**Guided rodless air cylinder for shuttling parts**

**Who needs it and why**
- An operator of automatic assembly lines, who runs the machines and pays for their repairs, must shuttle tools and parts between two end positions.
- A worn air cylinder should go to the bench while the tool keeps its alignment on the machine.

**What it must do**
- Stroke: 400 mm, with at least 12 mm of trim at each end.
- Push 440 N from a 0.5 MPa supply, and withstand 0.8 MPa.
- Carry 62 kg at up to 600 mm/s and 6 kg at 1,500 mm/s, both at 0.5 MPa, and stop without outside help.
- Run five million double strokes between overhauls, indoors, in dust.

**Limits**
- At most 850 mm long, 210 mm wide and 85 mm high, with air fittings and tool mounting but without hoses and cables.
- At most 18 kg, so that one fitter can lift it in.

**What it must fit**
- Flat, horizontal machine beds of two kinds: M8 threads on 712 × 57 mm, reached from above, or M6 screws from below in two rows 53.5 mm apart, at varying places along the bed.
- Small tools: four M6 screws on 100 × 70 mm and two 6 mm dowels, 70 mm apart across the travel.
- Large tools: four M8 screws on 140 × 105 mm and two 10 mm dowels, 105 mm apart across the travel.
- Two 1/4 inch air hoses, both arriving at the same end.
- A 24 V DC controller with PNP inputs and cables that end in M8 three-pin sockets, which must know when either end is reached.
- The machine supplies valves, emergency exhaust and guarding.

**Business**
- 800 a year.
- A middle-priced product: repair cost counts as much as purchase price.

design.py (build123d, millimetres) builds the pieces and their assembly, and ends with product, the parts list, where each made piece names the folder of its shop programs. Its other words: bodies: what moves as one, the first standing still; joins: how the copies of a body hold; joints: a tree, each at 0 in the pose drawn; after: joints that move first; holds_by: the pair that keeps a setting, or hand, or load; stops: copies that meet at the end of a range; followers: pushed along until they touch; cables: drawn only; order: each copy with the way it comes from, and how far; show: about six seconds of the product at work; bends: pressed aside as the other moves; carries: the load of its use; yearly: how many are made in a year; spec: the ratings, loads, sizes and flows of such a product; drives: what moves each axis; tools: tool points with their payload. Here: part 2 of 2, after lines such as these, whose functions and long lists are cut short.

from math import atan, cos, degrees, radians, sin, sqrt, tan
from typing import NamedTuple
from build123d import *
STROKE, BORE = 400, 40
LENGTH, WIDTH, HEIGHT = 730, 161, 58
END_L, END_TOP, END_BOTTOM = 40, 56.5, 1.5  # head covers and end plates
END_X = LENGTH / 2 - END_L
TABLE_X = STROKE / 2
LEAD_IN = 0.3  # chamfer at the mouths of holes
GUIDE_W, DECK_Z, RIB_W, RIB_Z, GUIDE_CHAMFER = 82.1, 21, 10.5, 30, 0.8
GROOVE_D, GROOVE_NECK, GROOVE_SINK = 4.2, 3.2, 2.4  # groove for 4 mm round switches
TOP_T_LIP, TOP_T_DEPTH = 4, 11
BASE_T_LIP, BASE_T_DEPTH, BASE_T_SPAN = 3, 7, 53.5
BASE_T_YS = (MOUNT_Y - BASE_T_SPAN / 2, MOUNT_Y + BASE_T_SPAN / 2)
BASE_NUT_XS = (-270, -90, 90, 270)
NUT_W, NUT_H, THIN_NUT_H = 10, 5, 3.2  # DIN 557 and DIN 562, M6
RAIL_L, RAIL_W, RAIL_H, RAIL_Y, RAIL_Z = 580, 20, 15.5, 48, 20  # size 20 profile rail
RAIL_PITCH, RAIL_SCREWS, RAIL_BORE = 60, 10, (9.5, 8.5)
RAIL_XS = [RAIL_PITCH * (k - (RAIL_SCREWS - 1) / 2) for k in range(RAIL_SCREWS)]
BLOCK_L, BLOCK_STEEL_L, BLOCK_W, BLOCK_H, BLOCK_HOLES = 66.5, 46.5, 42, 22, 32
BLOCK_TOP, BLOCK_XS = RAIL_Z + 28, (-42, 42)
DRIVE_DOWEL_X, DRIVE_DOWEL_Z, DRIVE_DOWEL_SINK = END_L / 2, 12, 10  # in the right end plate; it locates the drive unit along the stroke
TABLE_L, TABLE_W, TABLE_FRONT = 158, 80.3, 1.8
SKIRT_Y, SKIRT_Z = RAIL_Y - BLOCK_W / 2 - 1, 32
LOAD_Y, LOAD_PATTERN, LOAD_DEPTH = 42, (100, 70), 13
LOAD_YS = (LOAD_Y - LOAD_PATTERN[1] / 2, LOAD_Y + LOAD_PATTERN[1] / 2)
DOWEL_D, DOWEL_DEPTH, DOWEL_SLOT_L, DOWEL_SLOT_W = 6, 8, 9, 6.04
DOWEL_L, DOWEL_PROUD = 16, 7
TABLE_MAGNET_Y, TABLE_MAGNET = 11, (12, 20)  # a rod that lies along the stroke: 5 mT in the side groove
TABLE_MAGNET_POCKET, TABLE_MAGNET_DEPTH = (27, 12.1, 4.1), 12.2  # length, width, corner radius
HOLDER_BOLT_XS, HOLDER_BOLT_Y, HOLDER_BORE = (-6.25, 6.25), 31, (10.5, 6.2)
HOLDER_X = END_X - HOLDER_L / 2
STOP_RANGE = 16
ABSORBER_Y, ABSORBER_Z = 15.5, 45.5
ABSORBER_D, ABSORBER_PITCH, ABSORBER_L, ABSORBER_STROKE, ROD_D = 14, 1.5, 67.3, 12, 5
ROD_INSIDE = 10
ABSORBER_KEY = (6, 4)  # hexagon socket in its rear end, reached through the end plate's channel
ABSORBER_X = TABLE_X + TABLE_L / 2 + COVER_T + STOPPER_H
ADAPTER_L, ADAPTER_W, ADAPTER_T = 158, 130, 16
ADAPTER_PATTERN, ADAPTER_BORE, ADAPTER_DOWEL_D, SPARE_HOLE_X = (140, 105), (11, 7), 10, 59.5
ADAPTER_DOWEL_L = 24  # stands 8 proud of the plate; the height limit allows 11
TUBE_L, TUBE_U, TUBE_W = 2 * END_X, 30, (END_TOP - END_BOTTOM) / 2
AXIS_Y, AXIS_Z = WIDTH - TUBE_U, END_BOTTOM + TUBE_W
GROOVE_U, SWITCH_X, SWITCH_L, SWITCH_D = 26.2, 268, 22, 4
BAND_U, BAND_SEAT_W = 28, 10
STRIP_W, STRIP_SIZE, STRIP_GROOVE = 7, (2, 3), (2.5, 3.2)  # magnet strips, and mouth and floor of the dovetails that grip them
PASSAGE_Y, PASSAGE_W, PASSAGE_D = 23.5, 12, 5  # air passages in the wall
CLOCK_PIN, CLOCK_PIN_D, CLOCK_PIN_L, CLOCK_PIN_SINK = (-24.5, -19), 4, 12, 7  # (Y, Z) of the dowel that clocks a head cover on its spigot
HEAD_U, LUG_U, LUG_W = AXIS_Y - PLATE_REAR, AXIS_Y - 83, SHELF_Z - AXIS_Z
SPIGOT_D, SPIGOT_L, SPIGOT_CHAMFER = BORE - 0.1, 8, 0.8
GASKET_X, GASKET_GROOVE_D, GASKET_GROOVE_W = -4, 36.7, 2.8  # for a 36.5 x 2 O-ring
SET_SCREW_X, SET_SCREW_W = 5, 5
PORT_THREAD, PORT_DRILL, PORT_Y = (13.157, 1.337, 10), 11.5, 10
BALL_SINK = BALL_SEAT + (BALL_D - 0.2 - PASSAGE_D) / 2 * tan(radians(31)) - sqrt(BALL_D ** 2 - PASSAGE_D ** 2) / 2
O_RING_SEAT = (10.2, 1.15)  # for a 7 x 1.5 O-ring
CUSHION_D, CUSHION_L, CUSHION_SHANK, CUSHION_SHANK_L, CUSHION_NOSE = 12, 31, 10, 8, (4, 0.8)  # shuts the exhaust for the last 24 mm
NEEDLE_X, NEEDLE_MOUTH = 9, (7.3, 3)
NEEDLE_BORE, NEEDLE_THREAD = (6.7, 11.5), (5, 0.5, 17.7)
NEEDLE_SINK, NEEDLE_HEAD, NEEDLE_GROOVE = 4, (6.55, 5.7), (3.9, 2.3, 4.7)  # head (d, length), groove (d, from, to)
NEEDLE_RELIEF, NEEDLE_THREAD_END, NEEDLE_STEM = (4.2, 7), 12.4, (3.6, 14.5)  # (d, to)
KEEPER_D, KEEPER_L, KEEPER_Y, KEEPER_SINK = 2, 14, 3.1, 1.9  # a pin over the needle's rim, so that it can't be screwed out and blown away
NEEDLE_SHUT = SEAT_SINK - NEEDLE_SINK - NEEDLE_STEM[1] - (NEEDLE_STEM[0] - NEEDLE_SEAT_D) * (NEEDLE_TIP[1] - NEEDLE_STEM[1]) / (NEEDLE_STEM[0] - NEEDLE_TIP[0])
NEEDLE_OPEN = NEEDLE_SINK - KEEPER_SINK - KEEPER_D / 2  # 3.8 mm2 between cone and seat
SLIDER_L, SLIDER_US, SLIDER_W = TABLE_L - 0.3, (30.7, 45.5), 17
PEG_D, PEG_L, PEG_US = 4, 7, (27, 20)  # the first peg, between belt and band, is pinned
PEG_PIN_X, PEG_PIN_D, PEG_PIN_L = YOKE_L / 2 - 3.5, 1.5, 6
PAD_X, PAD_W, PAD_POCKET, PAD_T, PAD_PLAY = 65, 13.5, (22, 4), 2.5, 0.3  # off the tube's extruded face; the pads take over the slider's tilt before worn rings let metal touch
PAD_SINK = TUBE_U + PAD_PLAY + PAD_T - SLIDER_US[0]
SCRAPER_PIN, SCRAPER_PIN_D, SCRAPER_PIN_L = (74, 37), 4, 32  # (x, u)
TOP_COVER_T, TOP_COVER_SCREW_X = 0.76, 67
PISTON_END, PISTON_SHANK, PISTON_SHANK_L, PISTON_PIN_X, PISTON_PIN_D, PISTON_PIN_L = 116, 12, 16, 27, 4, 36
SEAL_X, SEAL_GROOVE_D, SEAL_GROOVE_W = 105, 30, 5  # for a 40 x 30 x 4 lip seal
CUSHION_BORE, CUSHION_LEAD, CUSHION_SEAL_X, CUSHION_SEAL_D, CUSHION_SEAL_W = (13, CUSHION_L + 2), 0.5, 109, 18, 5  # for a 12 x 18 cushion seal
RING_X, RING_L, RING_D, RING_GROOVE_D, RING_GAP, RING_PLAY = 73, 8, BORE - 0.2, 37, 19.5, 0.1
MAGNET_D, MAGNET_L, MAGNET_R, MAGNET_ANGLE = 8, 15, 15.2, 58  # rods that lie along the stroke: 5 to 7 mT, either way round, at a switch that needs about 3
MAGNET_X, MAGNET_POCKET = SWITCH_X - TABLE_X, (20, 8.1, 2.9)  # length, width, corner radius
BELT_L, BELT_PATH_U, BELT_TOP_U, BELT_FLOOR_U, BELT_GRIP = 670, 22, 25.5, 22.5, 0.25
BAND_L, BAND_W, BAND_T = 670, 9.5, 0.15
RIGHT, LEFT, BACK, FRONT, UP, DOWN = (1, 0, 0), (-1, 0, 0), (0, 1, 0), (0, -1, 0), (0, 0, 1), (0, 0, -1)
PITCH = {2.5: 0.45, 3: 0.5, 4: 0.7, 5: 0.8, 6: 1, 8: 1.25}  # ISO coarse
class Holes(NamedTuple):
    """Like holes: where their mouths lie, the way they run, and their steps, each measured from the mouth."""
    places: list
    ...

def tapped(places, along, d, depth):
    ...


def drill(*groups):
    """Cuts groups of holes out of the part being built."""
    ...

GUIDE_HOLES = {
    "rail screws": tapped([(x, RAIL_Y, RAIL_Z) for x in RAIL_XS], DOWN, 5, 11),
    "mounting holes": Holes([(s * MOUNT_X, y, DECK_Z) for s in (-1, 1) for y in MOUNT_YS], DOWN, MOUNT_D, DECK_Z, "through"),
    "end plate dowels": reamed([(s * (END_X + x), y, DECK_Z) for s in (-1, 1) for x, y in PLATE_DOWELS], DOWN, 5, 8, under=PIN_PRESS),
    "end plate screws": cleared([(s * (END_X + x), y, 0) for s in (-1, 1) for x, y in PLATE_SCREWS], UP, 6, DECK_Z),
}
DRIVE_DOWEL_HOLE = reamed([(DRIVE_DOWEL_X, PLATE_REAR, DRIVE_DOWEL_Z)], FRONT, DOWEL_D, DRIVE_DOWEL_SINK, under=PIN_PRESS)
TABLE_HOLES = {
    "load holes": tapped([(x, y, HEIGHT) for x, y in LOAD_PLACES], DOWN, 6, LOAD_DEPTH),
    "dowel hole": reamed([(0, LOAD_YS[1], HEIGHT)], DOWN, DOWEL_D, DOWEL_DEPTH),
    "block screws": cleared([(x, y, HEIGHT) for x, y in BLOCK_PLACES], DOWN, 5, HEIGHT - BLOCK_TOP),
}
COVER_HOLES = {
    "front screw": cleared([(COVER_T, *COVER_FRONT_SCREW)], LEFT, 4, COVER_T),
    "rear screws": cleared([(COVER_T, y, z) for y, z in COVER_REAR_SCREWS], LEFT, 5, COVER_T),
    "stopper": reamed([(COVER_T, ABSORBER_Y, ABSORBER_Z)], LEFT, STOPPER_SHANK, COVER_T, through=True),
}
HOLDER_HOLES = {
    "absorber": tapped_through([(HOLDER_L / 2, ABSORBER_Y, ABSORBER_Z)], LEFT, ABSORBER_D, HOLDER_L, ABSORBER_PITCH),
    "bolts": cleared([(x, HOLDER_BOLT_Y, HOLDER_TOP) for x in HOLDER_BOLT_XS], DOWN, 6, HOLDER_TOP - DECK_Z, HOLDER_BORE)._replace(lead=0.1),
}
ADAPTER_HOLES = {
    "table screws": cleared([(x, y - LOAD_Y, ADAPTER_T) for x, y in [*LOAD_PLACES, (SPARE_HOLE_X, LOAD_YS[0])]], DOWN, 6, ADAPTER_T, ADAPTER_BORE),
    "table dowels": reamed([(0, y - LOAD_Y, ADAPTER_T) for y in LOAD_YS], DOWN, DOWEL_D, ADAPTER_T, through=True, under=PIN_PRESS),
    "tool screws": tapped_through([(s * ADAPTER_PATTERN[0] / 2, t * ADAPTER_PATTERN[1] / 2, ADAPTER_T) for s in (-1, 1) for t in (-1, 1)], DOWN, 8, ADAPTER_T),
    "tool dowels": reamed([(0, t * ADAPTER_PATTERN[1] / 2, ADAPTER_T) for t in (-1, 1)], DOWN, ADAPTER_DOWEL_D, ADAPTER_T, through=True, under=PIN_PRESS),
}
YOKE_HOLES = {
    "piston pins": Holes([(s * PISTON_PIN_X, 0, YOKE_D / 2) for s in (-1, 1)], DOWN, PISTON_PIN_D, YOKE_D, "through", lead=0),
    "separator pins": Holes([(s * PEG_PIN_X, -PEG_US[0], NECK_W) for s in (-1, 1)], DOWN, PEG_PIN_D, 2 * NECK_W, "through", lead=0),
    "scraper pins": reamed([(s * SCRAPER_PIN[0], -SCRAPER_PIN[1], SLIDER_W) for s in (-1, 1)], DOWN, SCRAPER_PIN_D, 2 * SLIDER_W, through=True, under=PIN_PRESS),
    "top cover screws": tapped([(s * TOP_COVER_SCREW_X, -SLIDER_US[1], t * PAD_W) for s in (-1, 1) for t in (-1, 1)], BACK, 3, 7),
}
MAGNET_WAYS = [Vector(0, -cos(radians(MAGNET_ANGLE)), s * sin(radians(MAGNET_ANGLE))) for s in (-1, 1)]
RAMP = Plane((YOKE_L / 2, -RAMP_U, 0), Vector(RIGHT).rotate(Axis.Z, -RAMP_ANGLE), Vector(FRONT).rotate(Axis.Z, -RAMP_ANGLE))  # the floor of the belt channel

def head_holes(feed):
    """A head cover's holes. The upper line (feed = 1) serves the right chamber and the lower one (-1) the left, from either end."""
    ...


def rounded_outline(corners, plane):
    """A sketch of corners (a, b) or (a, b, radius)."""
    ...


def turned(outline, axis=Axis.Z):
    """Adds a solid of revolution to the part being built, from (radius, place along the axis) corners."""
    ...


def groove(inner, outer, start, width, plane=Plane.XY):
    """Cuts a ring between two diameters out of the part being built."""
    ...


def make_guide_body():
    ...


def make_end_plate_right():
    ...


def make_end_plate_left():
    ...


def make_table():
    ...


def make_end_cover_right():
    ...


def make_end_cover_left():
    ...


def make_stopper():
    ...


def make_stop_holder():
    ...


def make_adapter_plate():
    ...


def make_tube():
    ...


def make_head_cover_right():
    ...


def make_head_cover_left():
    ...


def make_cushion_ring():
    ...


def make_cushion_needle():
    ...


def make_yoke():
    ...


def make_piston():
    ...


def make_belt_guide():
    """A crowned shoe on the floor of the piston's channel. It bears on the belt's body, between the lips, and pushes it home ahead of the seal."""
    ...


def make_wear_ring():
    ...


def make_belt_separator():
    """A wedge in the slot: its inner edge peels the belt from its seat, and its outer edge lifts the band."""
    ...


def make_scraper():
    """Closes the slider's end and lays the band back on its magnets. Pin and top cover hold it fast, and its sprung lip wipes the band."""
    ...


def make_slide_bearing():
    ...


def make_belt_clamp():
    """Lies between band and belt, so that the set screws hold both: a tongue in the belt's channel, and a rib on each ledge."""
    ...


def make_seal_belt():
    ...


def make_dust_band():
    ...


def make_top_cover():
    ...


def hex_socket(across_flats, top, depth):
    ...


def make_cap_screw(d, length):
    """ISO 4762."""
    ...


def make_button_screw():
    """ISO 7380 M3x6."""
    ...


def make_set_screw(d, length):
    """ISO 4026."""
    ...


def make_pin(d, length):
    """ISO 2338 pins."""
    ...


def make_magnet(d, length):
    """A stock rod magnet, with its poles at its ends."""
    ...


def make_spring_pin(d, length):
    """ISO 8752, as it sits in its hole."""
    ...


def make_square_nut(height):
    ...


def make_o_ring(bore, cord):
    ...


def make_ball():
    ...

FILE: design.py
def make_lip_seal(inner, outer, height):
    """A U-cup that opens toward +Z; both lips stand a little into the faces that they seal on."""
    a, b, press = inner / 2, outer / 2, 0.3
    lip = (b - a) / 4
    with BuildPart() as seal:
        with BuildSketch(Plane.XZ):
            Polygon((a + 0.1, 0), (b - 0.2, 0), (b + press, height), (b + press - lip, height), (b - 1.4 * lip, 0.45 * height),
                    (a + 1.4 * lip, 0.45 * height), (a - press + lip, height), (a - press, height), align=None)
        revolve(axis=Axis.Z)
    return seal.part


def make_magnet_strip():
    with BuildPart() as strip:
        Box(TUBE_L - 1, *STRIP_SIZE)
    return strip.part


def make_taper_plug():
    """R 1/4."""
    d, _, length = PORT_THREAD
    with BuildPart() as plug:
        turned([(d / 2 - 0.8, 1 - length), (d / 2, 1.8 - length), (d / 2, -0.4), (d / 2 - 0.4, 0)])
        hex_socket(6.35, 0, 5)
    return plug.part


def rail_section(play):
    w = RAIL_W / 2 + play
    half = [(w, 0), (w, 4), (w - 2, 6), (w - 2, 8.5), (w, 10.5), (w, RAIL_H - 2.5 + play), (w - 0.9, RAIL_H - 2.1 + play), (w - 1.6, RAIL_H + play)]
    return rounded_outline(half + [(-y, z) for y, z in reversed(half)], Plane.YZ)


def make_rail():
    with BuildPart() as rail:
        extrude(rail_section(0), RAIL_L / 2, both=True)
        with BuildSketch():
            RectangleRounded(RAIL_L, RAIL_W + 0.2, 2)
        extrude(amount=RAIL_H, mode=Mode.INTERSECT)
        drill(Holes([(x, 0, RAIL_H) for x in RAIL_XS], DOWN, 6, RAIL_H, "through", RAIL_BORE))
    return rail.part


BLOCK_THREADS = [(s * BLOCK_HOLES / 2, t * BLOCK_HOLES / 2) for s in (-1, 1) for t in (-1, 1)]


def make_ball_block():
    """A steel body between two end caps, which hold the ball returns and the wipers."""
    top = BLOCK_TOP - RAIL_Z
    with BuildPart() as block:
        with Locations((0, 0, top - BLOCK_H)):
            Box(BLOCK_STEEL_L, BLOCK_W, BLOCK_H, align=(Align.CENTER, Align.CENTER, Align.MIN))
            chamfer(block.edges().filter_by(Axis.X), 0.6)
            Box(BLOCK_L, BLOCK_W - 1.5, BLOCK_H - 1, align=(Align.CENTER, Align.CENTER, Align.MIN))
        extrude(rail_section(0.04), BLOCK_L, both=True, mode=Mode.SUBTRACT)
        drill(tapped([(x, y, top) for x, y in BLOCK_THREADS], DOWN, 5, 7))
    return block.part


def make_absorber_body():
    r = ABSORBER_D / 2
    with BuildPart() as body:
        turned([(r - 1, -ABSORBER_L), (r, 1 - ABSORBER_L), (r, -2.5), (r - 1, -1.5), (r - 1, 0)])
        hex_socket(ABSORBER_KEY[0], ABSORBER_KEY[1] - ABSORBER_L, ABSORBER_KEY[1])
        Hole(ROD_D / 2 + 0.03, ROD_INSIDE + ABSORBER_STROKE)
    return body.part


def make_absorber_rod():
    with BuildPart() as rod:
        turned([(ROD_D / 2, -ROD_INSIDE), (ROD_D / 2, ABSORBER_STROKE - LEAD_IN), (ROD_D / 2 - LEAD_IN, ABSORBER_STROKE)])
    return rod.part


SWITCH_SCREW_X = 8.5


def make_switch():
    with BuildPart() as switch:
        with BuildSketch(Plane.YZ):
            Circle(SWITCH_D / 2)
            Rectangle(2.9, SWITCH_D / 2, align=(Align.CENTER, Align.MIN))
        extrude(amount=SWITCH_L / 2, both=True)
        with Locations((-SWITCH_SCREW_X, 0, 0)):
            Hole(1.25)
    return switch.part


def make_plug_grip():
    with BuildPart() as grip:
        turned([(4.5, 0), (4.5, 14), (3.6, 19), (2.2, 25)])
        for z in (16, 18, 20):
            groove(4.6, 10, z, 0.7)
    return grip.part


def make_plug_sleeve():
    """M8, three pins."""
    with BuildPart() as sleeve:
        turned([(3.6, -10), (4, -9.6), (4, -2), (4.5, -2), (4.5, 0)])
        drill(Holes([(0, 0, -10)], UP, 6, 6, "flat", lead=0))
        with Locations((0, 0, -6.5)):
            with PolarLocations(1.7, 3):
                Cylinder(0.5, 5)
    return sleeve.part


SOCKET_L, SOCKET_SINK = 36, 7


def make_extension_socket():
    with BuildPart() as socket:
        turned([(4.5, 0), (4.5, 24), (3, SOCKET_L)])
        groove(8, 10, 10, 1)
        drill(Holes([(0, 0, 0)], UP, 8.1, SOCKET_SINK + 1, "flat", lead=0))
    return socket.part


ELBOW_Z, ELBOW_L, ELBOW_D, HOSE_D = 15.5, 24, 13, 6.35  # speed controllers for 1/4 inch tube
SWIVEL_D, SWIVEL_ZS, STEM_D = 18.5, (6.5, 23), 12


def make_controller_stem():
    """Nipple, hexagon, lock nut and knob of a speed controller; the air turns through its cross hole."""
    d, _, length = PORT_THREAD
    with BuildPart() as stem:
        turned([(d / 2 - 0.8, 1.5 - length), (d / 2, 2.3 - length), (d / 2, 1.5), (STEM_D / 2, 1.5), (STEM_D / 2, SWIVEL_ZS[1]), (STEM_D / 2 + 0.7, SWIVEL_ZS[1]),
                (STEM_D / 2 + 0.7, 25), (2.5, 25), (2.5, 32), (5.5, 32), (5.5, 37), (4.7, 38)])
        for flats, z0, z1 in ((17, 1.5, SWIVEL_ZS[0]), (10, 28, 30.5)):
            with BuildSketch(Plane.XY.offset(z0)):
                RegularPolygon(flats / 2, 6, major_radius=False)
            extrude(amount=z1 - z0)
        with Locations((0, 0, 35)):  # the knob's knurl
            with PolarLocations(5.6, 18):
                Cylinder(0.45, 6, mode=Mode.SUBTRACT)
        drill(Holes([(0, 0, -length)], UP, 7, length + ELBOW_Z + 3, "flat", lead=0), Holes([(0, 0, ELBOW_Z)], FRONT, 5, STEM_D, "flat", lead=0))
    return stem.part


def make_controller_elbow():
    with BuildPart() as elbow:
        turned([(SWIVEL_D / 2, SWIVEL_ZS[0]), (SWIVEL_D / 2, SWIVEL_ZS[1] - 1.5), (SWIVEL_D / 2 - 1.5, SWIVEL_ZS[1])])
        with BuildSketch(Plane.XZ):
            with Locations((0, ELBOW_Z)):
                Circle(ELBOW_D / 2)
        extrude(amount=ELBOW_L)
        Hole(STEM_D / 2)
        drill(Holes([(0, -ELBOW_L, ELBOW_Z)], BACK, 5, ELBOW_L, "flat", (HOSE_D + 2, 6), lead=0))
        groove(HOSE_D, HOSE_D + 3, ELBOW_L - 6, 2.5, Plane.XZ.shift_origin((0, 0, ELBOW_Z)))
    return elbow.part


def make_release_ring():
    with BuildPart() as ring:
        turned([(HOSE_D / 2 + 1.5, -5), (HOSE_D / 2 + 1.5, -3.5), (HOSE_D / 2 + 1, -3.5), (HOSE_D / 2 + 1, 1), (5.8, 1), (5.8, 2.5)])
        Hole(HOSE_D / 2)
    return ring.part


# ---------------------------------------------------------------- assembly
def facing(at, way):
    """A place whose +Z points the given way."""
    return Plane(at, z_dir=way).location


def seats(holes, depth=None):
    """Places in a group of holes, +Z out of them: on the counterbore's floor, or at a given depth."""
    way = Vector(holes.along)
    return [facing(Vector(p) + way * (holes.bore[1] if depth is None else depth), -way) for p in holes.places]


def handed(holes, side):
    """A right-hand piece's holes on that side: -1 mirrors them."""
    return holes._replace(places=[(side * x, y, z) for x, y, z in holes.places], along=(side * holes.along[0], *holes.along[1:]))


SIDES = (-1, 1)  # copies are numbered from the left
SWITCH_Z = END_TOP - GROOVE_SINK + 0.16  # its screw lifts it against the groove's lips
PLUG_X, PLUG_Y, PLUG_Z = 150, 170, 4.5
PLUGS = [((s * PLUG_X, PLUG_Y, PLUG_Z), (s, 0, 0)) for s in SIDES]
HANK_D, HANK_L, HANK_W, HANK_WAIST, HANK_LAYERS = 4.5, 200, 50, 16, 5
HANKS = [Pos(-98, 208, 0) * Rot(0, 0, 2), Pos(272, 222, 0) * Rot(0, 0, 9)]
SOCKET_X = PLUG_X - 10 + SOCKET_SINK

if __name__ == "__main__":
    drive, carriage, slider = Pos(0, AXIS_Y, AXIS_Z), Pos(TABLE_X, 0, 0), Pos(TABLE_X, AXIS_Y, AXIS_Z)
    halves = [slider * Rot(0, 180, 0), slider]
    plates = {s: Pos(s * END_X, 0, 0) for s in SIDES}
    heads = {s: drive * plates[s] for s in SIDES}
    covers = {s: carriage * Pos(s * TABLE_L / 2, 0, 0) for s in SIDES}
    adapter = carriage * Pos(0, LOAD_Y, HEIGHT)
    controllers = [heads[1] * Pos(END_L, PORT_Y, w) * Rot(0, 90, 0) for w in (PASSAGE_W, -PASSAGE_W)]
    switches = [Pos(s * SWITCH_X, AXIS_Y - GROOVE_U, SWITCH_Z) * Rot(0, 0, 90 - 90 * s) for s in SIDES]

    def on_heads(name, depth=None, sides=SIDES):
        return [heads[s] * p for s in sides for p in seats(handed(head_holes(s)[name], s), depth)]

    def on_covers(name, depth=None):
        return [covers[s] * p for s in SIDES for p in seats(handed(COVER_HOLES[name], s), depth)]

    def copies(part, places):
        return [place * part for place in places]

    assembly = Compound(children=[
        Pos() * make_guide_body(),  # Guide body-1
        Pos(0, RAIL_Y, RAIL_Z) * make_rail(),  # Rail-1
        *copies(make_cap_screw(5, 16), seats(GUIDE_HOLES["rail screws"], RAIL_BORE[1] - RAIL_H)),  # Rail screw
        *copies(make_square_nut(THIN_NUT_H), [Pos(x, y, BASE_T_LIP) for y in BASE_T_YS for x in BASE_NUT_XS]),  # Mounting nut
        plates[-1] * make_end_plate_left(),  # End plate left-1
        plates[1] * make_end_plate_right(),  # End plate right-1
        *copies(make_pin(5, 16), seats(GUIDE_HOLES["end plate dowels"], 8)),  # End plate dowel
        plates[1] * seats(DRIVE_DOWEL_HOLE, DRIVE_DOWEL_SINK)[0] * make_pin(DOWEL_D, DOWEL_L),  # Drive dowel-1
        *copies(make_cap_screw(6, 25), seats(GUIDE_HOLES["end plate screws"])),  # End plate screw
        *copies(make_stop_holder(), [Pos(s * HOLDER_X, 0, 0) for s in SIDES]),  # Stop holder
        *copies(make_cap_screw(6, 40), [Pos(s * HOLDER_X, 0, 0) * p for s in SIDES for p in seats(HOLDER_HOLES["bolts"])]),  # Holder bolt
        *copies(make_square_nut(NUT_H), [Pos(s * HOLDER_X + x, HOLDER_BOLT_Y, DECK_Z - TOP_T_LIP - NUT_H) for s in SIDES for x in HOLDER_BOLT_XS]),  # Holder nut
        *copies(make_absorber_body(), [Pos(s * ABSORBER_X, ABSORBER_Y, ABSORBER_Z) * Rot(0, -90 * s, 0) for s in SIDES]),  # Absorber body
        *copies(make_absorber_rod(), [Pos(x, ABSORBER_Y, ABSORBER_Z) * Rot(0, -90 * s, 0) for s, x in ((-1, -ABSORBER_X), (1, ABSORBER_X + ABSORBER_STROKE))]),  # Absorber rod

        *copies(make_ball_block(), [carriage * Pos(x, RAIL_Y, RAIL_Z) for x in BLOCK_XS]),  # Ball block
        carriage * make_table(),  # Table-1
        *copies(make_cap_screw(5, 10), [carriage * p for p in seats(TABLE_HOLES["block screws"])]),  # Block screw
        carriage * facing((-TABLE_MAGNET[1] / 2, TABLE_MAGNET_Y, SKIRT_Z + TABLE_MAGNET_DEPTH - TABLE_MAGNET[0] / 2), RIGHT) * make_magnet(*TABLE_MAGNET),  # Table magnet-1
        covers[-1] * make_end_cover_left(),  # End cover left-1
        covers[1] * make_end_cover_right(),  # End cover right-1
        *copies(make_cap_screw(4, 16), on_covers("front screw")),  # Cover front screw
        *copies(make_cap_screw(5, 20), on_covers("rear screws")),  # Cover rear screw
        *copies(make_stopper(), on_covers("stopper", 0)),  # Stopper
        adapter * make_adapter_plate(),  # Adapter plate-1
        *copies(make_cap_screw(6, 20), [adapter * p for p in seats(ADAPTER_HOLES["table screws"])[:4]]),  # Adapter screw
        *copies(make_pin(DOWEL_D, DOWEL_L), [carriage * Pos(0, y, HEIGHT - DOWEL_PROUD) for y in LOAD_YS]),  # Adapter dowel
        *copies(make_pin(ADAPTER_DOWEL_D, ADAPTER_DOWEL_L), [adapter * Pos(0, t * ADAPTER_PATTERN[1] / 2, 0) for t in SIDES]),  # Tool dowel

        drive * make_tube(),  # Tube-1
        *copies(make_magnet_strip(), [drive * Pos(0, STRIP_SIZE[0] / 2 - BAND_U, s * STRIP_W) for s in SIDES]),  # Magnet strip
        drive * make_seal_belt(),  # Seal belt-1
        drive * make_dust_band(),  # Dust band-1
        heads[-1] * make_head_cover_left(),  # Head cover left-1
        heads[1] * make_head_cover_right(),  # Head cover right-1
        *copies(make_cap_screw(5, 45), [p for s in SIDES for p in on_heads("front screws", 0, [s]) + on_heads("rear screws", None, [s])]),  # Head screw
        *copies(make_pin(CLOCK_PIN_D, CLOCK_PIN_L), on_heads("clock pin", CLOCK_PIN_SINK)),  # Head dowel
        *copies(make_cap_screw(8, 20), on_heads("holding bolts")),  # Holding bolt
        *copies(make_belt_clamp(), [heads[s] * Pos(s * SET_SCREW_X, 0, 0) for s in SIDES]),  # Belt clamp
        *copies(make_set_screw(3, 3), on_heads("set screws", HEAD_U - BAND_U - BAND_T - 3)),  # Band set screw
        *copies(make_cushion_ring(), on_heads("cushion ring seat", 0)),  # Cushion ring
        *copies(make_cushion_needle(), on_heads("needle", NEEDLE_SINK)),  # Cushion needle
        *copies(make_o_ring(3.75, 1.7), on_heads("needle", NEEDLE_SINK + sum(NEEDLE_GROOVE[1:]) / 2)),  # Needle O-ring
        *copies(make_spring_pin(KEEPER_D, KEEPER_L), on_heads("needle keeper", KEEPER_L / 2 + 0.3)),  # Needle keeper
        *copies(make_o_ring(36.5, 2), [heads[s] * facing((s * GASKET_X, 0, 0), RIGHT) for s in SIDES]),  # Tube gasket
        *copies(make_o_ring(7, 1.5), on_heads("O-ring seats", O_RING_SEAT[1] / 2)),  # Passage O-ring
        *copies(make_ball(), on_heads("ball seat", BALL_SINK)),  # Ball
        *copies(make_taper_plug(), on_heads("end ports", 0, [-1]) + on_heads("side port", 0)),  # Taper plug
        *copies(make_controller_stem(), controllers),  # Controller stem
        *copies(make_controller_elbow(), controllers),  # Controller elbow
        *copies(make_release_ring(), [c * facing((0, -ELBOW_L, ELBOW_Z), FRONT) for c in controllers]),  # Release ring
        *copies(make_switch(), switches),  # Switch
        *copies(make_set_screw(2.5, 4), [p * Pos(-SWITCH_SCREW_X, 0, 1.97) for p in switches]),  # Switch screw
        *copies(make_plug_grip(), [facing(*p) for p in PLUGS]),  # Plug grip
        *copies(make_plug_sleeve(), [facing(*p) for p in PLUGS]),  # Plug sleeve
        *copies(make_extension_socket(), [facing((s * SOCKET_X, PLUG_Y, PLUG_Z), (-s, 0, 0)) for s in SIDES]),  # Extension socket

        slider * make_yoke(),  # Yoke-1
        *copies(make_piston(), halves),  # Piston
        *copies(make_spring_pin(PISTON_PIN_D, PISTON_PIN_L), [h * Pos(PISTON_PIN_X, 0, 0) for h in halves]),  # Spring pin
        *copies(make_wear_ring(), [h * Pos(RING_X, 0, 0) for h in halves]),  # Wear ring
        *copies(make_belt_guide(), [h * RAMP.location for h in halves]),  # Belt guide
        *copies(make_magnet(MAGNET_D, MAGNET_L), [h * facing(Vector(MAGNET_X - MAGNET_L / 2, 0, 0) + way * MAGNET_R, RIGHT) for h in halves for way in MAGNET_WAYS]),  # Magnet
        *copies(make_lip_seal(SEAL_GROOVE_D, BORE, 4), [h * facing((SEAL_X + 0.5, 0, 0), RIGHT) for h in halves]),  # Piston seal
        *copies(make_lip_seal(CUSHION_D, CUSHION_SEAL_D, 4), [h * facing((CUSHION_SEAL_X + 0.5, 0, 0), RIGHT) for h in halves]),  # Cushion seal
        *copies(make_belt_separator(), halves),  # Belt separator
        *copies(make_spring_pin(PEG_PIN_D, PEG_PIN_L), [h * Pos(PEG_PIN_X, -PEG_US[0], 0) for h in halves]),  # Separator pin
        *copies(make_slide_bearing(), [slider * Plane((s * PAD_X, -SLIDER_US[0] - PAD_SINK, t * PAD_W), RIGHT, BACK).location for s in SIDES for t in SIDES]),  # Slide bearing
        *copies(make_scraper(), halves),  # Scraper
        *copies(make_pin(SCRAPER_PIN_D, SCRAPER_PIN_L), [slider * p for p in seats(YOKE_HOLES["scraper pins"], SLIDER_W + SCRAPER_PIN_L / 2)]),  # Scraper pin
        slider * Plane.XZ.offset(SLIDER_US[1]).location * make_top_cover(),  # Top cover-1
        *copies(make_button_screw(), [slider * p for p in seats(YOKE_HOLES["top cover screws"], -TOP_COVER_T)]),  # Top cover screw
    ])


# ---------------------------------------------------------------- product
def names(piece, *numbers):
    """Copies by number: one number n gives the first n."""
    return [f"{piece}-{k}" for k in (range(1, numbers[0] + 1) if len(numbers) == 1 else numbers)]


def made(name, material, finish, **more):
    return {name: {"folder": name.lower().replace(" ", "_"), "material": material, "finish": finish, **more}}


def thread(male, d, pitch, start, end):
    return {"male": male, "d": d, "pitch": pitch, "from": list(start), "to": list(end)}


def put(what, way=None, travel=30, **more):
    return {"put": [what] if isinstance(what, str) else what, **({"from": list(way), "travel": travel} if way else {}), **more}


def lead(s):
    """A switch's lead, which leaves the groove beyond the table's travel and arches over the tube to its plug."""
    way = [((SWITCH_X + SWITCH_L / 2, LEAD_Y, SWITCH_Z), RIGHT), ((296, LEAD_Y, 58.5), (1, 0.1, 0.3)), ((313, 124, 63), (0.4, 1, 0.1)), ((316, 164, 64), (-0.2, 1, -0.1)),
           ((296, 180, 56), (-1, 0.3, -0.6)), ((254, 185, 30), (-1, 0, -0.6)), ((205, 173, 7), (-1, -0.2, -0.2)), ((PLUG_X + 25, PLUG_Y, PLUG_Z), LEFT)]
    return {"d": 2.7, "finish": "#c9c6bb plastic", "through": [["frame", [s * at[0], *at[1:]], [s * heading[0], *heading[1:]]] for at, heading in way]}

def hank(s, place, tail):
    """An extension cable wound two turns to a layer, whose tail ends at its socket, and the tie round its waist."""
    def point(at, heading):
        there = place * facing(at, heading)
        return ["frame", list(there.position), list(there.z_axis.direction)]

    way, side, top = [], HANK_WAIST / 2 + HANK_D, HANK_D * HANK_LAYERS + 1
    for turn in range(2 * HANK_LAYERS):
        inset = HANK_D * ((turn + 1) // 2 % 2)
        a, b, waist = HANK_L / 2 - inset - turn % 3 * 2, HANK_W / 2 - inset, HANK_WAIST / 2 - inset
        z = HANK_D * (turn // 2 + 0.5)
        for t in SIDES:
            for x, y, heading in ((0, waist, RIGHT), (a - b, b, RIGHT), (a, 0, FRONT), (a - b, -b, LEFT)):
                way.append(point((t * x, t * y, z), t * Vector(heading)))
    way += [["frame", list(at), list(heading)] for at, heading in [*tail, ((s * (SOCKET_X - SOCKET_L), PLUG_Y, PLUG_Z), (s, 0, 0))]]
    tie = [point((0, -side, 1), UP), point((0, -side, top - 8), UP), point((0, 0, top), BACK), point((0, side, top - 8), DOWN), point((0, side, 1), DOWN)]
    return [{"d": HANK_D, "finish": "black rubber", "through": way}, {"d": 2, "finish": "black plastic", "through": tie}]


def piston_steps(k):
    """Piston k with its belt guide, magnets, seals and wear ring."""
    s = SIDES[k - 1]
    return [put(f"Piston-{k}"), put(f"Belt guide-{k}", (s * RAMP.z_dir.X, RAMP.z_dir.Y, 0), 20),
            *[put(f"Magnet-{2 * k - 1 + i}", (0, way.Y, s * way.Z), 10) for i, way in enumerate(MAGNET_WAYS)],
            put(f"Wear ring-{k}", (s, 0, 0), 55), put(f"Piston seal-{k}", (s, 0, 0), 20), put(f"Cushion seal-{k}", (s, 0, 0), 15)]


def head_steps(k, cover):
    """Head cover k with all that is pressed or screwed into it."""
    s = SIDES[k - 1]
    return [put(cover), put(f"Ball-{k}", DOWN, 10), put(f"Taper plug-{k + 2}", BACK, 15),
            put(f"Head dowel-{k}", (-s, 0, 0), 20), put(f"Cushion ring-{k}", (-s, 0, 0), 15),
            {"group": f"needle {k}", "steps": [put(f"Cushion needle-{k}"), put(f"Needle O-ring-{k}", UP, 10)]}, put(f"@needle {k}", UP), put(f"Needle keeper-{k}", (-s, 0, 0), 20),
            put(f"Tube gasket-{k}", (-s, 0, 0), 35), put(names("Passage O-ring", 2 * k - 1, 2 * k), (-s, 0, 0), 15)]


EXTRUDED, BAR, ANODISED = "aluminium 6063-T6", "aluminium 6061-T6", "aluminium"
GUIDE = "linear guide, size 20 profile rail 580 long with two ball blocks"
ABSORBER = "hydraulic shock absorber M14x1.5, 12 mm stroke, 19.6 J, spring return, hexagon socket at the rear"
CONTROLLER = "elbow speed controller R 1/4, meter-out, for 1/4 inch tube"
SWITCH = "magnetic cylinder switch, PNP three-wire, 4.5 to 28 V DC, 80 mA"
PLUG = "M8 three-pin plug, moulded on the switch's lead"
NEEDLE_SEAT = lambda s: [thread(False, *NEEDLE_THREAD[:2], (s * NEEDLE_X, 0, TUBE_W - NEEDLE_BORE[1]), (s * NEEDLE_X, 0, TUBE_W - NEEDLE_THREAD[2]))]
LEAD_Y, PLATE_TOP = AXIS_Y - GROOVE_U, HEIGHT + ADAPTER_T
ENDS = ((1, -1, "left"), (2, 1, "right"))
NEEDLE_RANGE = [int(360 * travel / NEEDLE_THREAD[1]) for travel in (-NEEDLE_OPEN, NEEDLE_SHUT)]

product = {
    "name": "Guided rodless air cylinder, 40 mm bore, 400 mm stroke",
    "yearly": 800,
    "pieces": {
        **made("Guide body", EXTRUDED, ANODISED), **made("Table", EXTRUDED, ANODISED), **made("Tube", EXTRUDED, ANODISED), **made("Yoke", EXTRUDED, ANODISED),
        **made("End plate left", BAR, ANODISED), **made("End plate right", BAR, ANODISED),
        **made("End cover left", BAR, ANODISED), **made("End cover right", BAR, ANODISED),
        **made("Head cover left", BAR, ANODISED, threads=NEEDLE_SEAT(-1)), **made("Head cover right", BAR, ANODISED, threads=NEEDLE_SEAT(1)),
        **made("Stop holder", BAR, ANODISED), **made("Piston", BAR, "aluminium"),
        **made("Stopper", "steel C45", "nickel"),
        **made("Adapter plate", "stainless steel 303", "dark grey steel"),  # not magnetic, since it passes 2 mm over the switches
        **made("Cushion ring", "brass C360", "brass"),
        **made("Cushion needle", "free-cutting steel 11SMnPb30", "nickel", threads=[thread(True, *NEEDLE_THREAD[:2], (0, 0, -NEEDLE_RELIEF[1]), (0, 0, -NEEDLE_THREAD_END))]),
        **made("Wear ring", "acetal (POM)", "#e6dfc8 plastic", flexible=True), **made("Belt separator", "acetal (POM)", "#e6dfc8 plastic"),
        **made("Belt guide", "acetal (POM)", "#e6dfc8 plastic"),
        **made("Scraper", "acetal (POM)", "black plastic"), **made("Slide bearing", "acetal (POM)", "black plastic"), **made("Belt clamp", "acetal (POM)", "black plastic"),
        **made("Seal belt", "TPU", "#3f6fc4 plastic", set=True), **made("Dust band", "stainless spring steel 301", "stainless steel", flexible=True),
        **made("Top cover", "stainless steel 304", "stainless steel"),
        "Rail": {"bought": GUIDE, "material": "bearing steel 100Cr6", "finish": "steel", "grams": 1220},
        "Ball block": {"bought": GUIDE, "material": "bearing steel 100Cr6", "finish": "steel", "grams": 250,
                       "threads": [thread(False, 5, PITCH[5], (x, y, BLOCK_TOP - RAIL_Z), (x, y, BLOCK_TOP - RAIL_Z - 7)) for x, y in BLOCK_THREADS]},
        "Absorber body": {"bought": ABSORBER, "material": "steel C45", "finish": "blackened steel", "grams": 60,
                          "threads": [thread(True, ABSORBER_D, ABSORBER_PITCH, (0, 0, -1.5), (0, 0, -ABSORBER_L))]},
        "Absorber rod": {"bought": ABSORBER, "material": "steel C45", "finish": "chrome", "grams": 3.4},
        "Controller stem": {"bought": CONTROLLER, "material": "brass C360", "finish": "nickel", "grams": 28,
                            "threads": [thread(True, *PORT_THREAD[:2], (0, 0, 1.5), (0, 0, 1.5 - PORT_THREAD[2]))]},
        "Controller elbow": {"bought": CONTROLLER, "material": "PBT-GF30", "finish": "#f1ecd8 plastic", "grams": 5},
        "Release ring": {"bought": CONTROLLER, "material": "acetal (POM)", "finish": "#e2571e plastic", "grams": 0.4},
        "Taper plug": {"bought": "taper plug R 1/4 with hexagon socket and sealant", "material": "steel C45", "finish": "nickel", "grams": 8,
                       "threads": [thread(True, *PORT_THREAD[:2], (0, 0, 0), (0, 0, 1 - PORT_THREAD[2]))]},
        "Switch": {"bought": SWITCH, "material": "PBT-GF30", "finish": "#ecebe0 plastic", "grams": 0.6, "threads": [thread(False, 2.5, PITCH[2.5], (-SWITCH_SCREW_X, 0, 2), (-SWITCH_SCREW_X, 0, -2))]},
        "Plug grip": {"bought": PLUG, "material": "PVC", "finish": "#c9c6bb plastic", "grams": 2},
        "Plug sleeve": {"bought": PLUG, "material": "brass C360", "finish": "nickel", "grams": 3},
        "Piston seal": {"bought": "pneumatic piston lip seal 40 x 30 x 4, NBR", "material": "rubber NBR", "finish": "black rubber", "grams": 2},
        "Cushion seal": {"bought": "pneumatic cushion lip seal 12 x 18 x 4, NBR", "material": "rubber NBR", "finish": "black rubber", "grams": 0.6},
        "Magnet strip": {"bought": "rubber magnet strip 3 x 2", "material": "rubber NBR", "finish": "black rubber", "grams": 14},
        "Spring pin": {"bought": "slotted spring pin ISO 8752 4x36", "material": "spring steel", "finish": "blackened steel", "grams": 2},
        "Separator pin": {"bought": "slotted spring pin ISO 8752 1.5x6", "material": "stainless spring steel 301", "finish": "stainless steel", "grams": 0.05},
        "Needle keeper": {"bought": "slotted spring pin ISO 8752 2x14", "material": "stainless spring steel 301", "finish": "stainless steel", "grams": 0.2},
        "Extension socket": {"bought": "M8 three-pin socket, moulded on an extension cable", "material": "PVC", "finish": "black plastic", "grams": 3},
        "Holder nut": {"bought": "square nut DIN 557 M6", "material": "mild steel S235", "finish": "nickel", "grams": 3, "threads": [thread(False, 6, PITCH[6], (0, 0, 0), (0, 0, NUT_H))]},
        "Mounting nut": {"bought": "thin square nut DIN 562 M6", "material": "mild steel S235", "finish": "nickel", "grams": 2, "threads": [thread(False, 6, PITCH[6], (0, 0, 0), (0, 0, THIN_NUT_H))]},
        **{name: {"bought": size, "finish": "nickel"} for name, size in {
            "Rail screw": "ISO4762 M5x16", "End plate screw": "ISO4762 M6x25", "Holder bolt": "ISO4762 M6x40", "Block screw": "ISO4762 M5x10",
            "Cover front screw": "ISO4762 M4x16", "Cover rear screw": "ISO4762 M5x20", "Head screw": "ISO4762 M5x45", "Holding bolt": "ISO4762 M8x20",
            "Top cover screw": "ISO7380 M3x6", "Switch screw": "ISO4026 M2.5x4"}.items()},
        "Adapter screw": {"bought": "ISO4762 M6x20", "finish": "blackened steel"}, "Band set screw": {"bought": "ISO4026 M3x3", "finish": "blackened steel"},
        **{name: {"bought": size} for name, size in {
            "End plate dowel": "ISO2338 5x16", "Adapter dowel": "ISO2338 6x16", "Drive dowel": "ISO2338 6x16", "Head dowel": "ISO2338 4x12", "Tool dowel": "ISO2338 10x24",
            "Scraper pin": "ISO2338 4x32", "Ball": "BALL 6", "Magnet": "MAGNET 8x15", "Table magnet": "MAGNET 12x20",
            "Needle O-ring": "ORING 3.75x1.7", "Tube gasket": "ORING 36.5x2", "Passage O-ring": "ORING 7x1.5"}.items()},
    },
    "bodies": {
        "frame": ["Guide body-1"],
        "carriage": ["Table-1", *names("Ball block", 2), *names("Block screw", 8), "End cover left-1", "End cover right-1", *names("Cover front screw", 2), *names("Cover rear screw", 4),
                     *names("Stopper", 2), "Adapter plate-1", *names("Adapter screw", 4), *names("Adapter dowel", 2), *names("Tool dowel", 2), *names("Magnet", 4), "Table magnet-1",
                     "Yoke-1", *names("Piston", 2), *names("Spring pin", 2), *names("Wear ring", 2), *names("Piston seal", 2), *names("Cushion seal", 2), *names("Belt separator", 2),
                     *names("Belt guide", 2), *names("Separator pin", 2), *names("Slide bearing", 4), *names("Scraper", 2), *names("Scraper pin", 2), "Top cover-1", *names("Top cover screw", 4)],
        **{f"{hand} {body}": [f"{piece}-{k}" for piece in pieces] for k, _, hand in ENDS for body, pieces in (
            ("absorber body", ["Absorber body"]), ("absorber rod", ["Absorber rod"]), ("cushion needle", ["Cushion needle", "Needle O-ring"]))},
    },
    "joins": [
        *[[c, "Guide body-1", "press"] for c in names("End plate dowel", 4)], ["Drive dowel-1", "End plate right-1", "press"],
        *[[c, "Guide body-1", "rests"] for c in names("Mounting nut", 8)],
        ["Stopper-1", "End cover left-1", "press"], ["Stopper-2", "End cover right-1", "press"],
        *[[c, "Adapter plate-1", "press"] for c in [*names("Adapter dowel", 2), *names("Tool dowel", 2)]],
        *[[c, other, how] for c in names("Magnet strip", 2) for other, how in (("Tube-1", "press"), ("Dust band-1", "magnet"))],
        *[[c, "Head cover left-1", "press"] for c in ["Ball-1", "Head dowel-1", "Cushion ring-1", "Needle keeper-1"]],
        *[[c, "Head cover right-1", "press"] for c in ["Ball-2", "Head dowel-2", "Cushion ring-2", "Needle keeper-2"]],
        *[[c, "Yoke-1", "press"] for piece in ("Spring pin", "Scraper pin", "Separator pin") for c in names(piece, 2)],
        *[[c, "Yoke-1", "press"] for c in names("Slide bearing", 4)], *[[f"Belt guide-{k}", f"Piston-{k}", "press"] for k in (1, 2)],
        *[[f"Magnet-{k}", f"Piston-{(k + 1) // 2}", "glue"] for k in (1, 2, 3, 4)], ["Table magnet-1", "Table-1", "glue"],
    ],
    "joints": [
        {"name": "stroke", "type": "slide", "on": "frame", "moves": "carriage", "at": [TABLE_X, RAIL_Y, RAIL_Z + RAIL_H / 2], "axis": [1, 0, 0], "range": [-STROKE, 0]},
        *[{"name": f"{hand} stop", "type": "screw", "on": "frame", "moves": f"{hand} absorber body", "at": [s * ABSORBER_X, ABSORBER_Y, ABSORBER_Z], "axis": [-s, 0, 0],
           "pitch": ABSORBER_PITCH, "range": [0, 360 * STOP_RANGE / ABSORBER_PITCH], "holds_by": [f"Stop holder-{k}", f"Absorber body-{k}"],
           **({"after": {"stroke": -STROKE / 2}} if s > 0 else {})} for k, s, hand in ENDS],
        *[{"name": f"{hand} absorber", "type": "slide", "on": f"{hand} absorber body", "moves": f"{hand} absorber rod", "at": [s * ABSORBER_X, ABSORBER_Y, ABSORBER_Z], "axis": [1, 0, 0],
           "range": [-ABSORBER_STROKE, 0]} for _, s, hand in ENDS],
        *[{"name": f"{hand} cushion", "type": "screw", "on": "frame", "moves": f"{hand} cushion needle", "at": [s * (END_X + NEEDLE_X), AXIS_Y, END_TOP], "axis": list(DOWN),
           "pitch": NEEDLE_THREAD[1], "range": NEEDLE_RANGE, "holds_by": [f"Needle O-ring-{k}", f"Head cover {hand}-1"]} for k, s, hand in ENDS],
    ],
    "stops": [{"joint": "stroke", "at": 0, "between": ["Stopper-2", "Absorber body-2"]}, {"joint": "stroke", "at": -STROKE, "between": ["Stopper-1", "Absorber body-1"]},
              *[{"joint": f"{hand} cushion", "at": at, "between": [f"Cushion needle-{k}", other]} for k, _, hand in ENDS
                for at, other in zip(NEEDLE_RANGE, (f"Needle keeper-{k}", f"Head cover {hand}-1"))]],
    "followers": [{"joint": "left absorber", "between": ["Absorber rod-1", "Stopper-1"], "toward": 1}, {"joint": "right absorber", "between": ["Absorber rod-2", "Stopper-2"], "toward": -1}],
    # Belt and band stand still. Separators, belt guides and scrapers bend them out of the slot and back; the other pieces listed only pass them
    "bends": [*[["Seal belt-1", c] for c in ["Yoke-1", *names("Belt separator", 2), *names("Belt guide", 2), *names("Piston", 2), *names("Piston seal", 2), *names("Wear ring", 2)]],
              *[["Dust band-1", c] for c in ["Yoke-1", *names("Belt separator", 2), *names("Scraper", 2)]]],
    # 1,256 mm2 at 0.5 and at 0.8 MPa. The full speed needs the side ports: through the wall's passage and these controllers it is about 800 mm/s
    "drives": [{"joint": "stroke", "by": ["Tube-1", "Piston-1"], "rated": 628, "peak": 1005, "speed": 1500}],
    # Full load and full speed don't go together. At 0.5 MPa the thrust uses 7.5 J of an absorber's 19.6 J, which leaves for the 4.7 kg carriage
    # and its load: 62 kg up to 600 mm/s, 30 kg to 830, 19 kg to 1,000 and 6 kg to 1,500. The speed controllers are set to that
    "tools": [{"on": "Adapter plate-1", "at": [TABLE_X, LOAD_Y, PLATE_TOP], "payload_kg": 62}],
    "carries": [{"on": ["Adapter plate-1"], "newtons": 608}],
    # Air: 0.1 to 0.8 MPa from the machine's five-port valve, through the two speed controllers; its dump valve is the emergency stop.
    # The table closes on its stops with full force, so it runs behind the machine's guard.
    # Electrics: one rail, 24 V DC and 0.2 A from the machine's controller and fused there, feeds the two switches. Each has one three-core lead
    # (brown +24 V, blue 0 V, black PNP output) with an M8 plug and an extension cable to an input of that controller.
    # There is no motor, brake, encoder or board.
    "cables": [
        lead(-1), lead(1),
        *hank(-1, HANKS[0], [((-98, 198, 27), LEFT), ((-170, 186, 27), LEFT), ((-190, 208, 27), BACK), ((-165, 228, 27), RIGHT), ((-88, 215, 31), RIGHT), ((-41, 225, 41), (1, 0.1, 0.1)),
                             ((15, 232, 43), RIGHT), ((45, 225, 20), DOWN), ((20, 176, PLUG_Z), LEFT)]),
        *hank(1, HANKS[1], [((270, 203, 25), LEFT), ((205, 184, 20), (-1, 0, -0.2)), ((150, 190, PLUG_Z), LEFT), ((105, 198, PLUG_Z), LEFT), ((88, 184, PLUG_Z), FRONT)]),
    ],
    # Screws on the carriage and the stop units go in with medium thread locker, plugs and fittings with sealant.
    # All pins are pressed on the bench, so that no press force goes through the ball guide. The holder bolts are tightened once the stroke is set
    "order": [
        put("Guide body-1"),
        *[put(f"Mounting nut-{k}", RIGHT, LENGTH) for k in range(1, 9)],
        put("Holder nut-2", LEFT, 80), put("Holder nut-1", LEFT, 80), put("Holder nut-3", RIGHT, 80), put("Holder nut-4", RIGHT, 80),
        put("Rail-1", UP), put(names("Rail screw", RAIL_SCREWS), UP),
        put("Ball block-1", RIGHT, 180), put("Ball block-2", RIGHT, 100),
        put(names("End plate dowel", 4), UP), put("End plate left-1", UP, 45),
        {"group": "right end plate", "steps": [put("End plate right-1"), put("Drive dowel-1", BACK, 15)]}, put("@right end plate", UP, 45), put(names("End plate screw", 4), DOWN),
        {"group": "table", "steps": [
            put("Table-1"), put("Table magnet-1", DOWN, 15),
            put("End cover left-1", LEFT), put("Stopper-1", LEFT), put(["Cover front screw-1", *names("Cover rear screw", 1, 2)], LEFT),
            put("End cover right-1", RIGHT), put("Stopper-2", RIGHT), put(["Cover front screw-2", *names("Cover rear screw", 3, 4)], RIGHT)]},
        put("@table", UP, 50), put(names("Block screw", 8), UP),
        {"group": "drive unit", "steps": [
            put("Tube-1"), put(names("Magnet strip", 2), FRONT, 10),
            {"group": "piston group", "steps": [
                put("Yoke-1"), put("Belt separator-1", LEFT, 50), put("Belt separator-2", RIGHT, 50), put(names("Separator pin", 2), UP), put(names("Slide bearing", 4), BACK, 5),
                {"group": "left piston", "steps": piston_steps(1)}, put("@left piston", LEFT, 65),
                {"group": "right piston", "steps": piston_steps(2)}, put("@right piston", RIGHT, 65), put(names("Spring pin", 2), UP, 40),
                put("Seal belt-1", in_place="threaded")]},  # greased, and laid through the yoke in the open
            put("@piston group", RIGHT, BELT_L),  # the belt leads, and lies between the seals and the slot as they enter
            put("Belt clamp-1", LEFT), put("Belt clamp-2", RIGHT), put("Dust band-1", in_place="threaded"),
            put(names("Scraper", 2), FRONT), put(names("Scraper pin", 2), UP, 40), put("Top cover-1", FRONT), put(names("Top cover screw", 4), FRONT),
            {"group": "left head", "steps": [*head_steps(1, "Head cover left-1"), put(names("Taper plug", 1, 2), LEFT, 15)]}, put("@left head", LEFT, 45),
            {"group": "right head", "steps": head_steps(2, "Head cover right-1")}, put("@right head", RIGHT, 45),
            put(names("Head screw", 4), LEFT, 55), put(names("Head screw", 5, 6, 7, 8), RIGHT, 55), put(names("Band set screw", 4), FRONT, 10)]},
        put("@drive unit", BACK, 40), put(names("Holding bolt", 4), UP),
        put(names("Stop holder", 2), UP, 40),
        put(["Absorber body-1", "Absorber rod-1"], LEFT, 90), put(["Absorber body-2", "Absorber rod-2"], RIGHT, 90), put(names("Holder bolt", 4), UP, 50),
        put("Switch-1", LEFT, 115), put("Switch-2", RIGHT, 115), put(names("Switch screw", 2), UP, 10),
        *[put([f"Plug grip-{k}", f"Plug sleeve-{k}"], UP, 80) for k in (1, 2)], put("Extension socket-1", RIGHT, 15), put("Extension socket-2", LEFT, 15),
        *[put([f"Controller stem-{k}", f"Controller elbow-{k}", f"Release ring-{k}"], RIGHT, 20) for k in (2, 1)],
        {"group": "adapter", "steps": [put("Adapter plate-1"), put(names("Tool dowel", 2), UP), put(names("Adapter dowel", 2), DOWN)]},
        put("@adapter", UP), put(names("Adapter screw", 4), UP),
    ],
    "show": [{"move": {"stroke": -STROKE}, "seconds": 1.6}, {"move": {"stroke": -STROKE}, "seconds": 0.5}, {"move": {"stroke": 0}, "seconds": 1.6},
             {"move": {"stroke": -STROKE}, "seconds": 1.1}, {"move": {"stroke": 0}, "seconds": 1.1}],
    "spec": {
        "grams": 15800,
        "volts": 24,
        "work": [{"drive": "stroke", "by": "fluid", "out": "stroke", "travel": STROKE, "newtons": 440, "rated": 628}],
        "loads": [{"in": "Tube-1", "bar": 8}],
        "flows": [{"of": "air", "bar": 8, "bore": 4, "in": [LENGTH / 2 + ELBOW_Z, AXIS_Y + PORT_Y - ELBOW_L + 2, AXIS_Z + s * PASSAGE_W], "out": [s * (END_X - SPIGOT_L - CUSHION_L + 2), AXIS_Y, AXIS_Z]} for s in SIDES],
        "mates": [["Head cover right-1", "G1/4"], ["Table-1", "M6"]],
    },
}
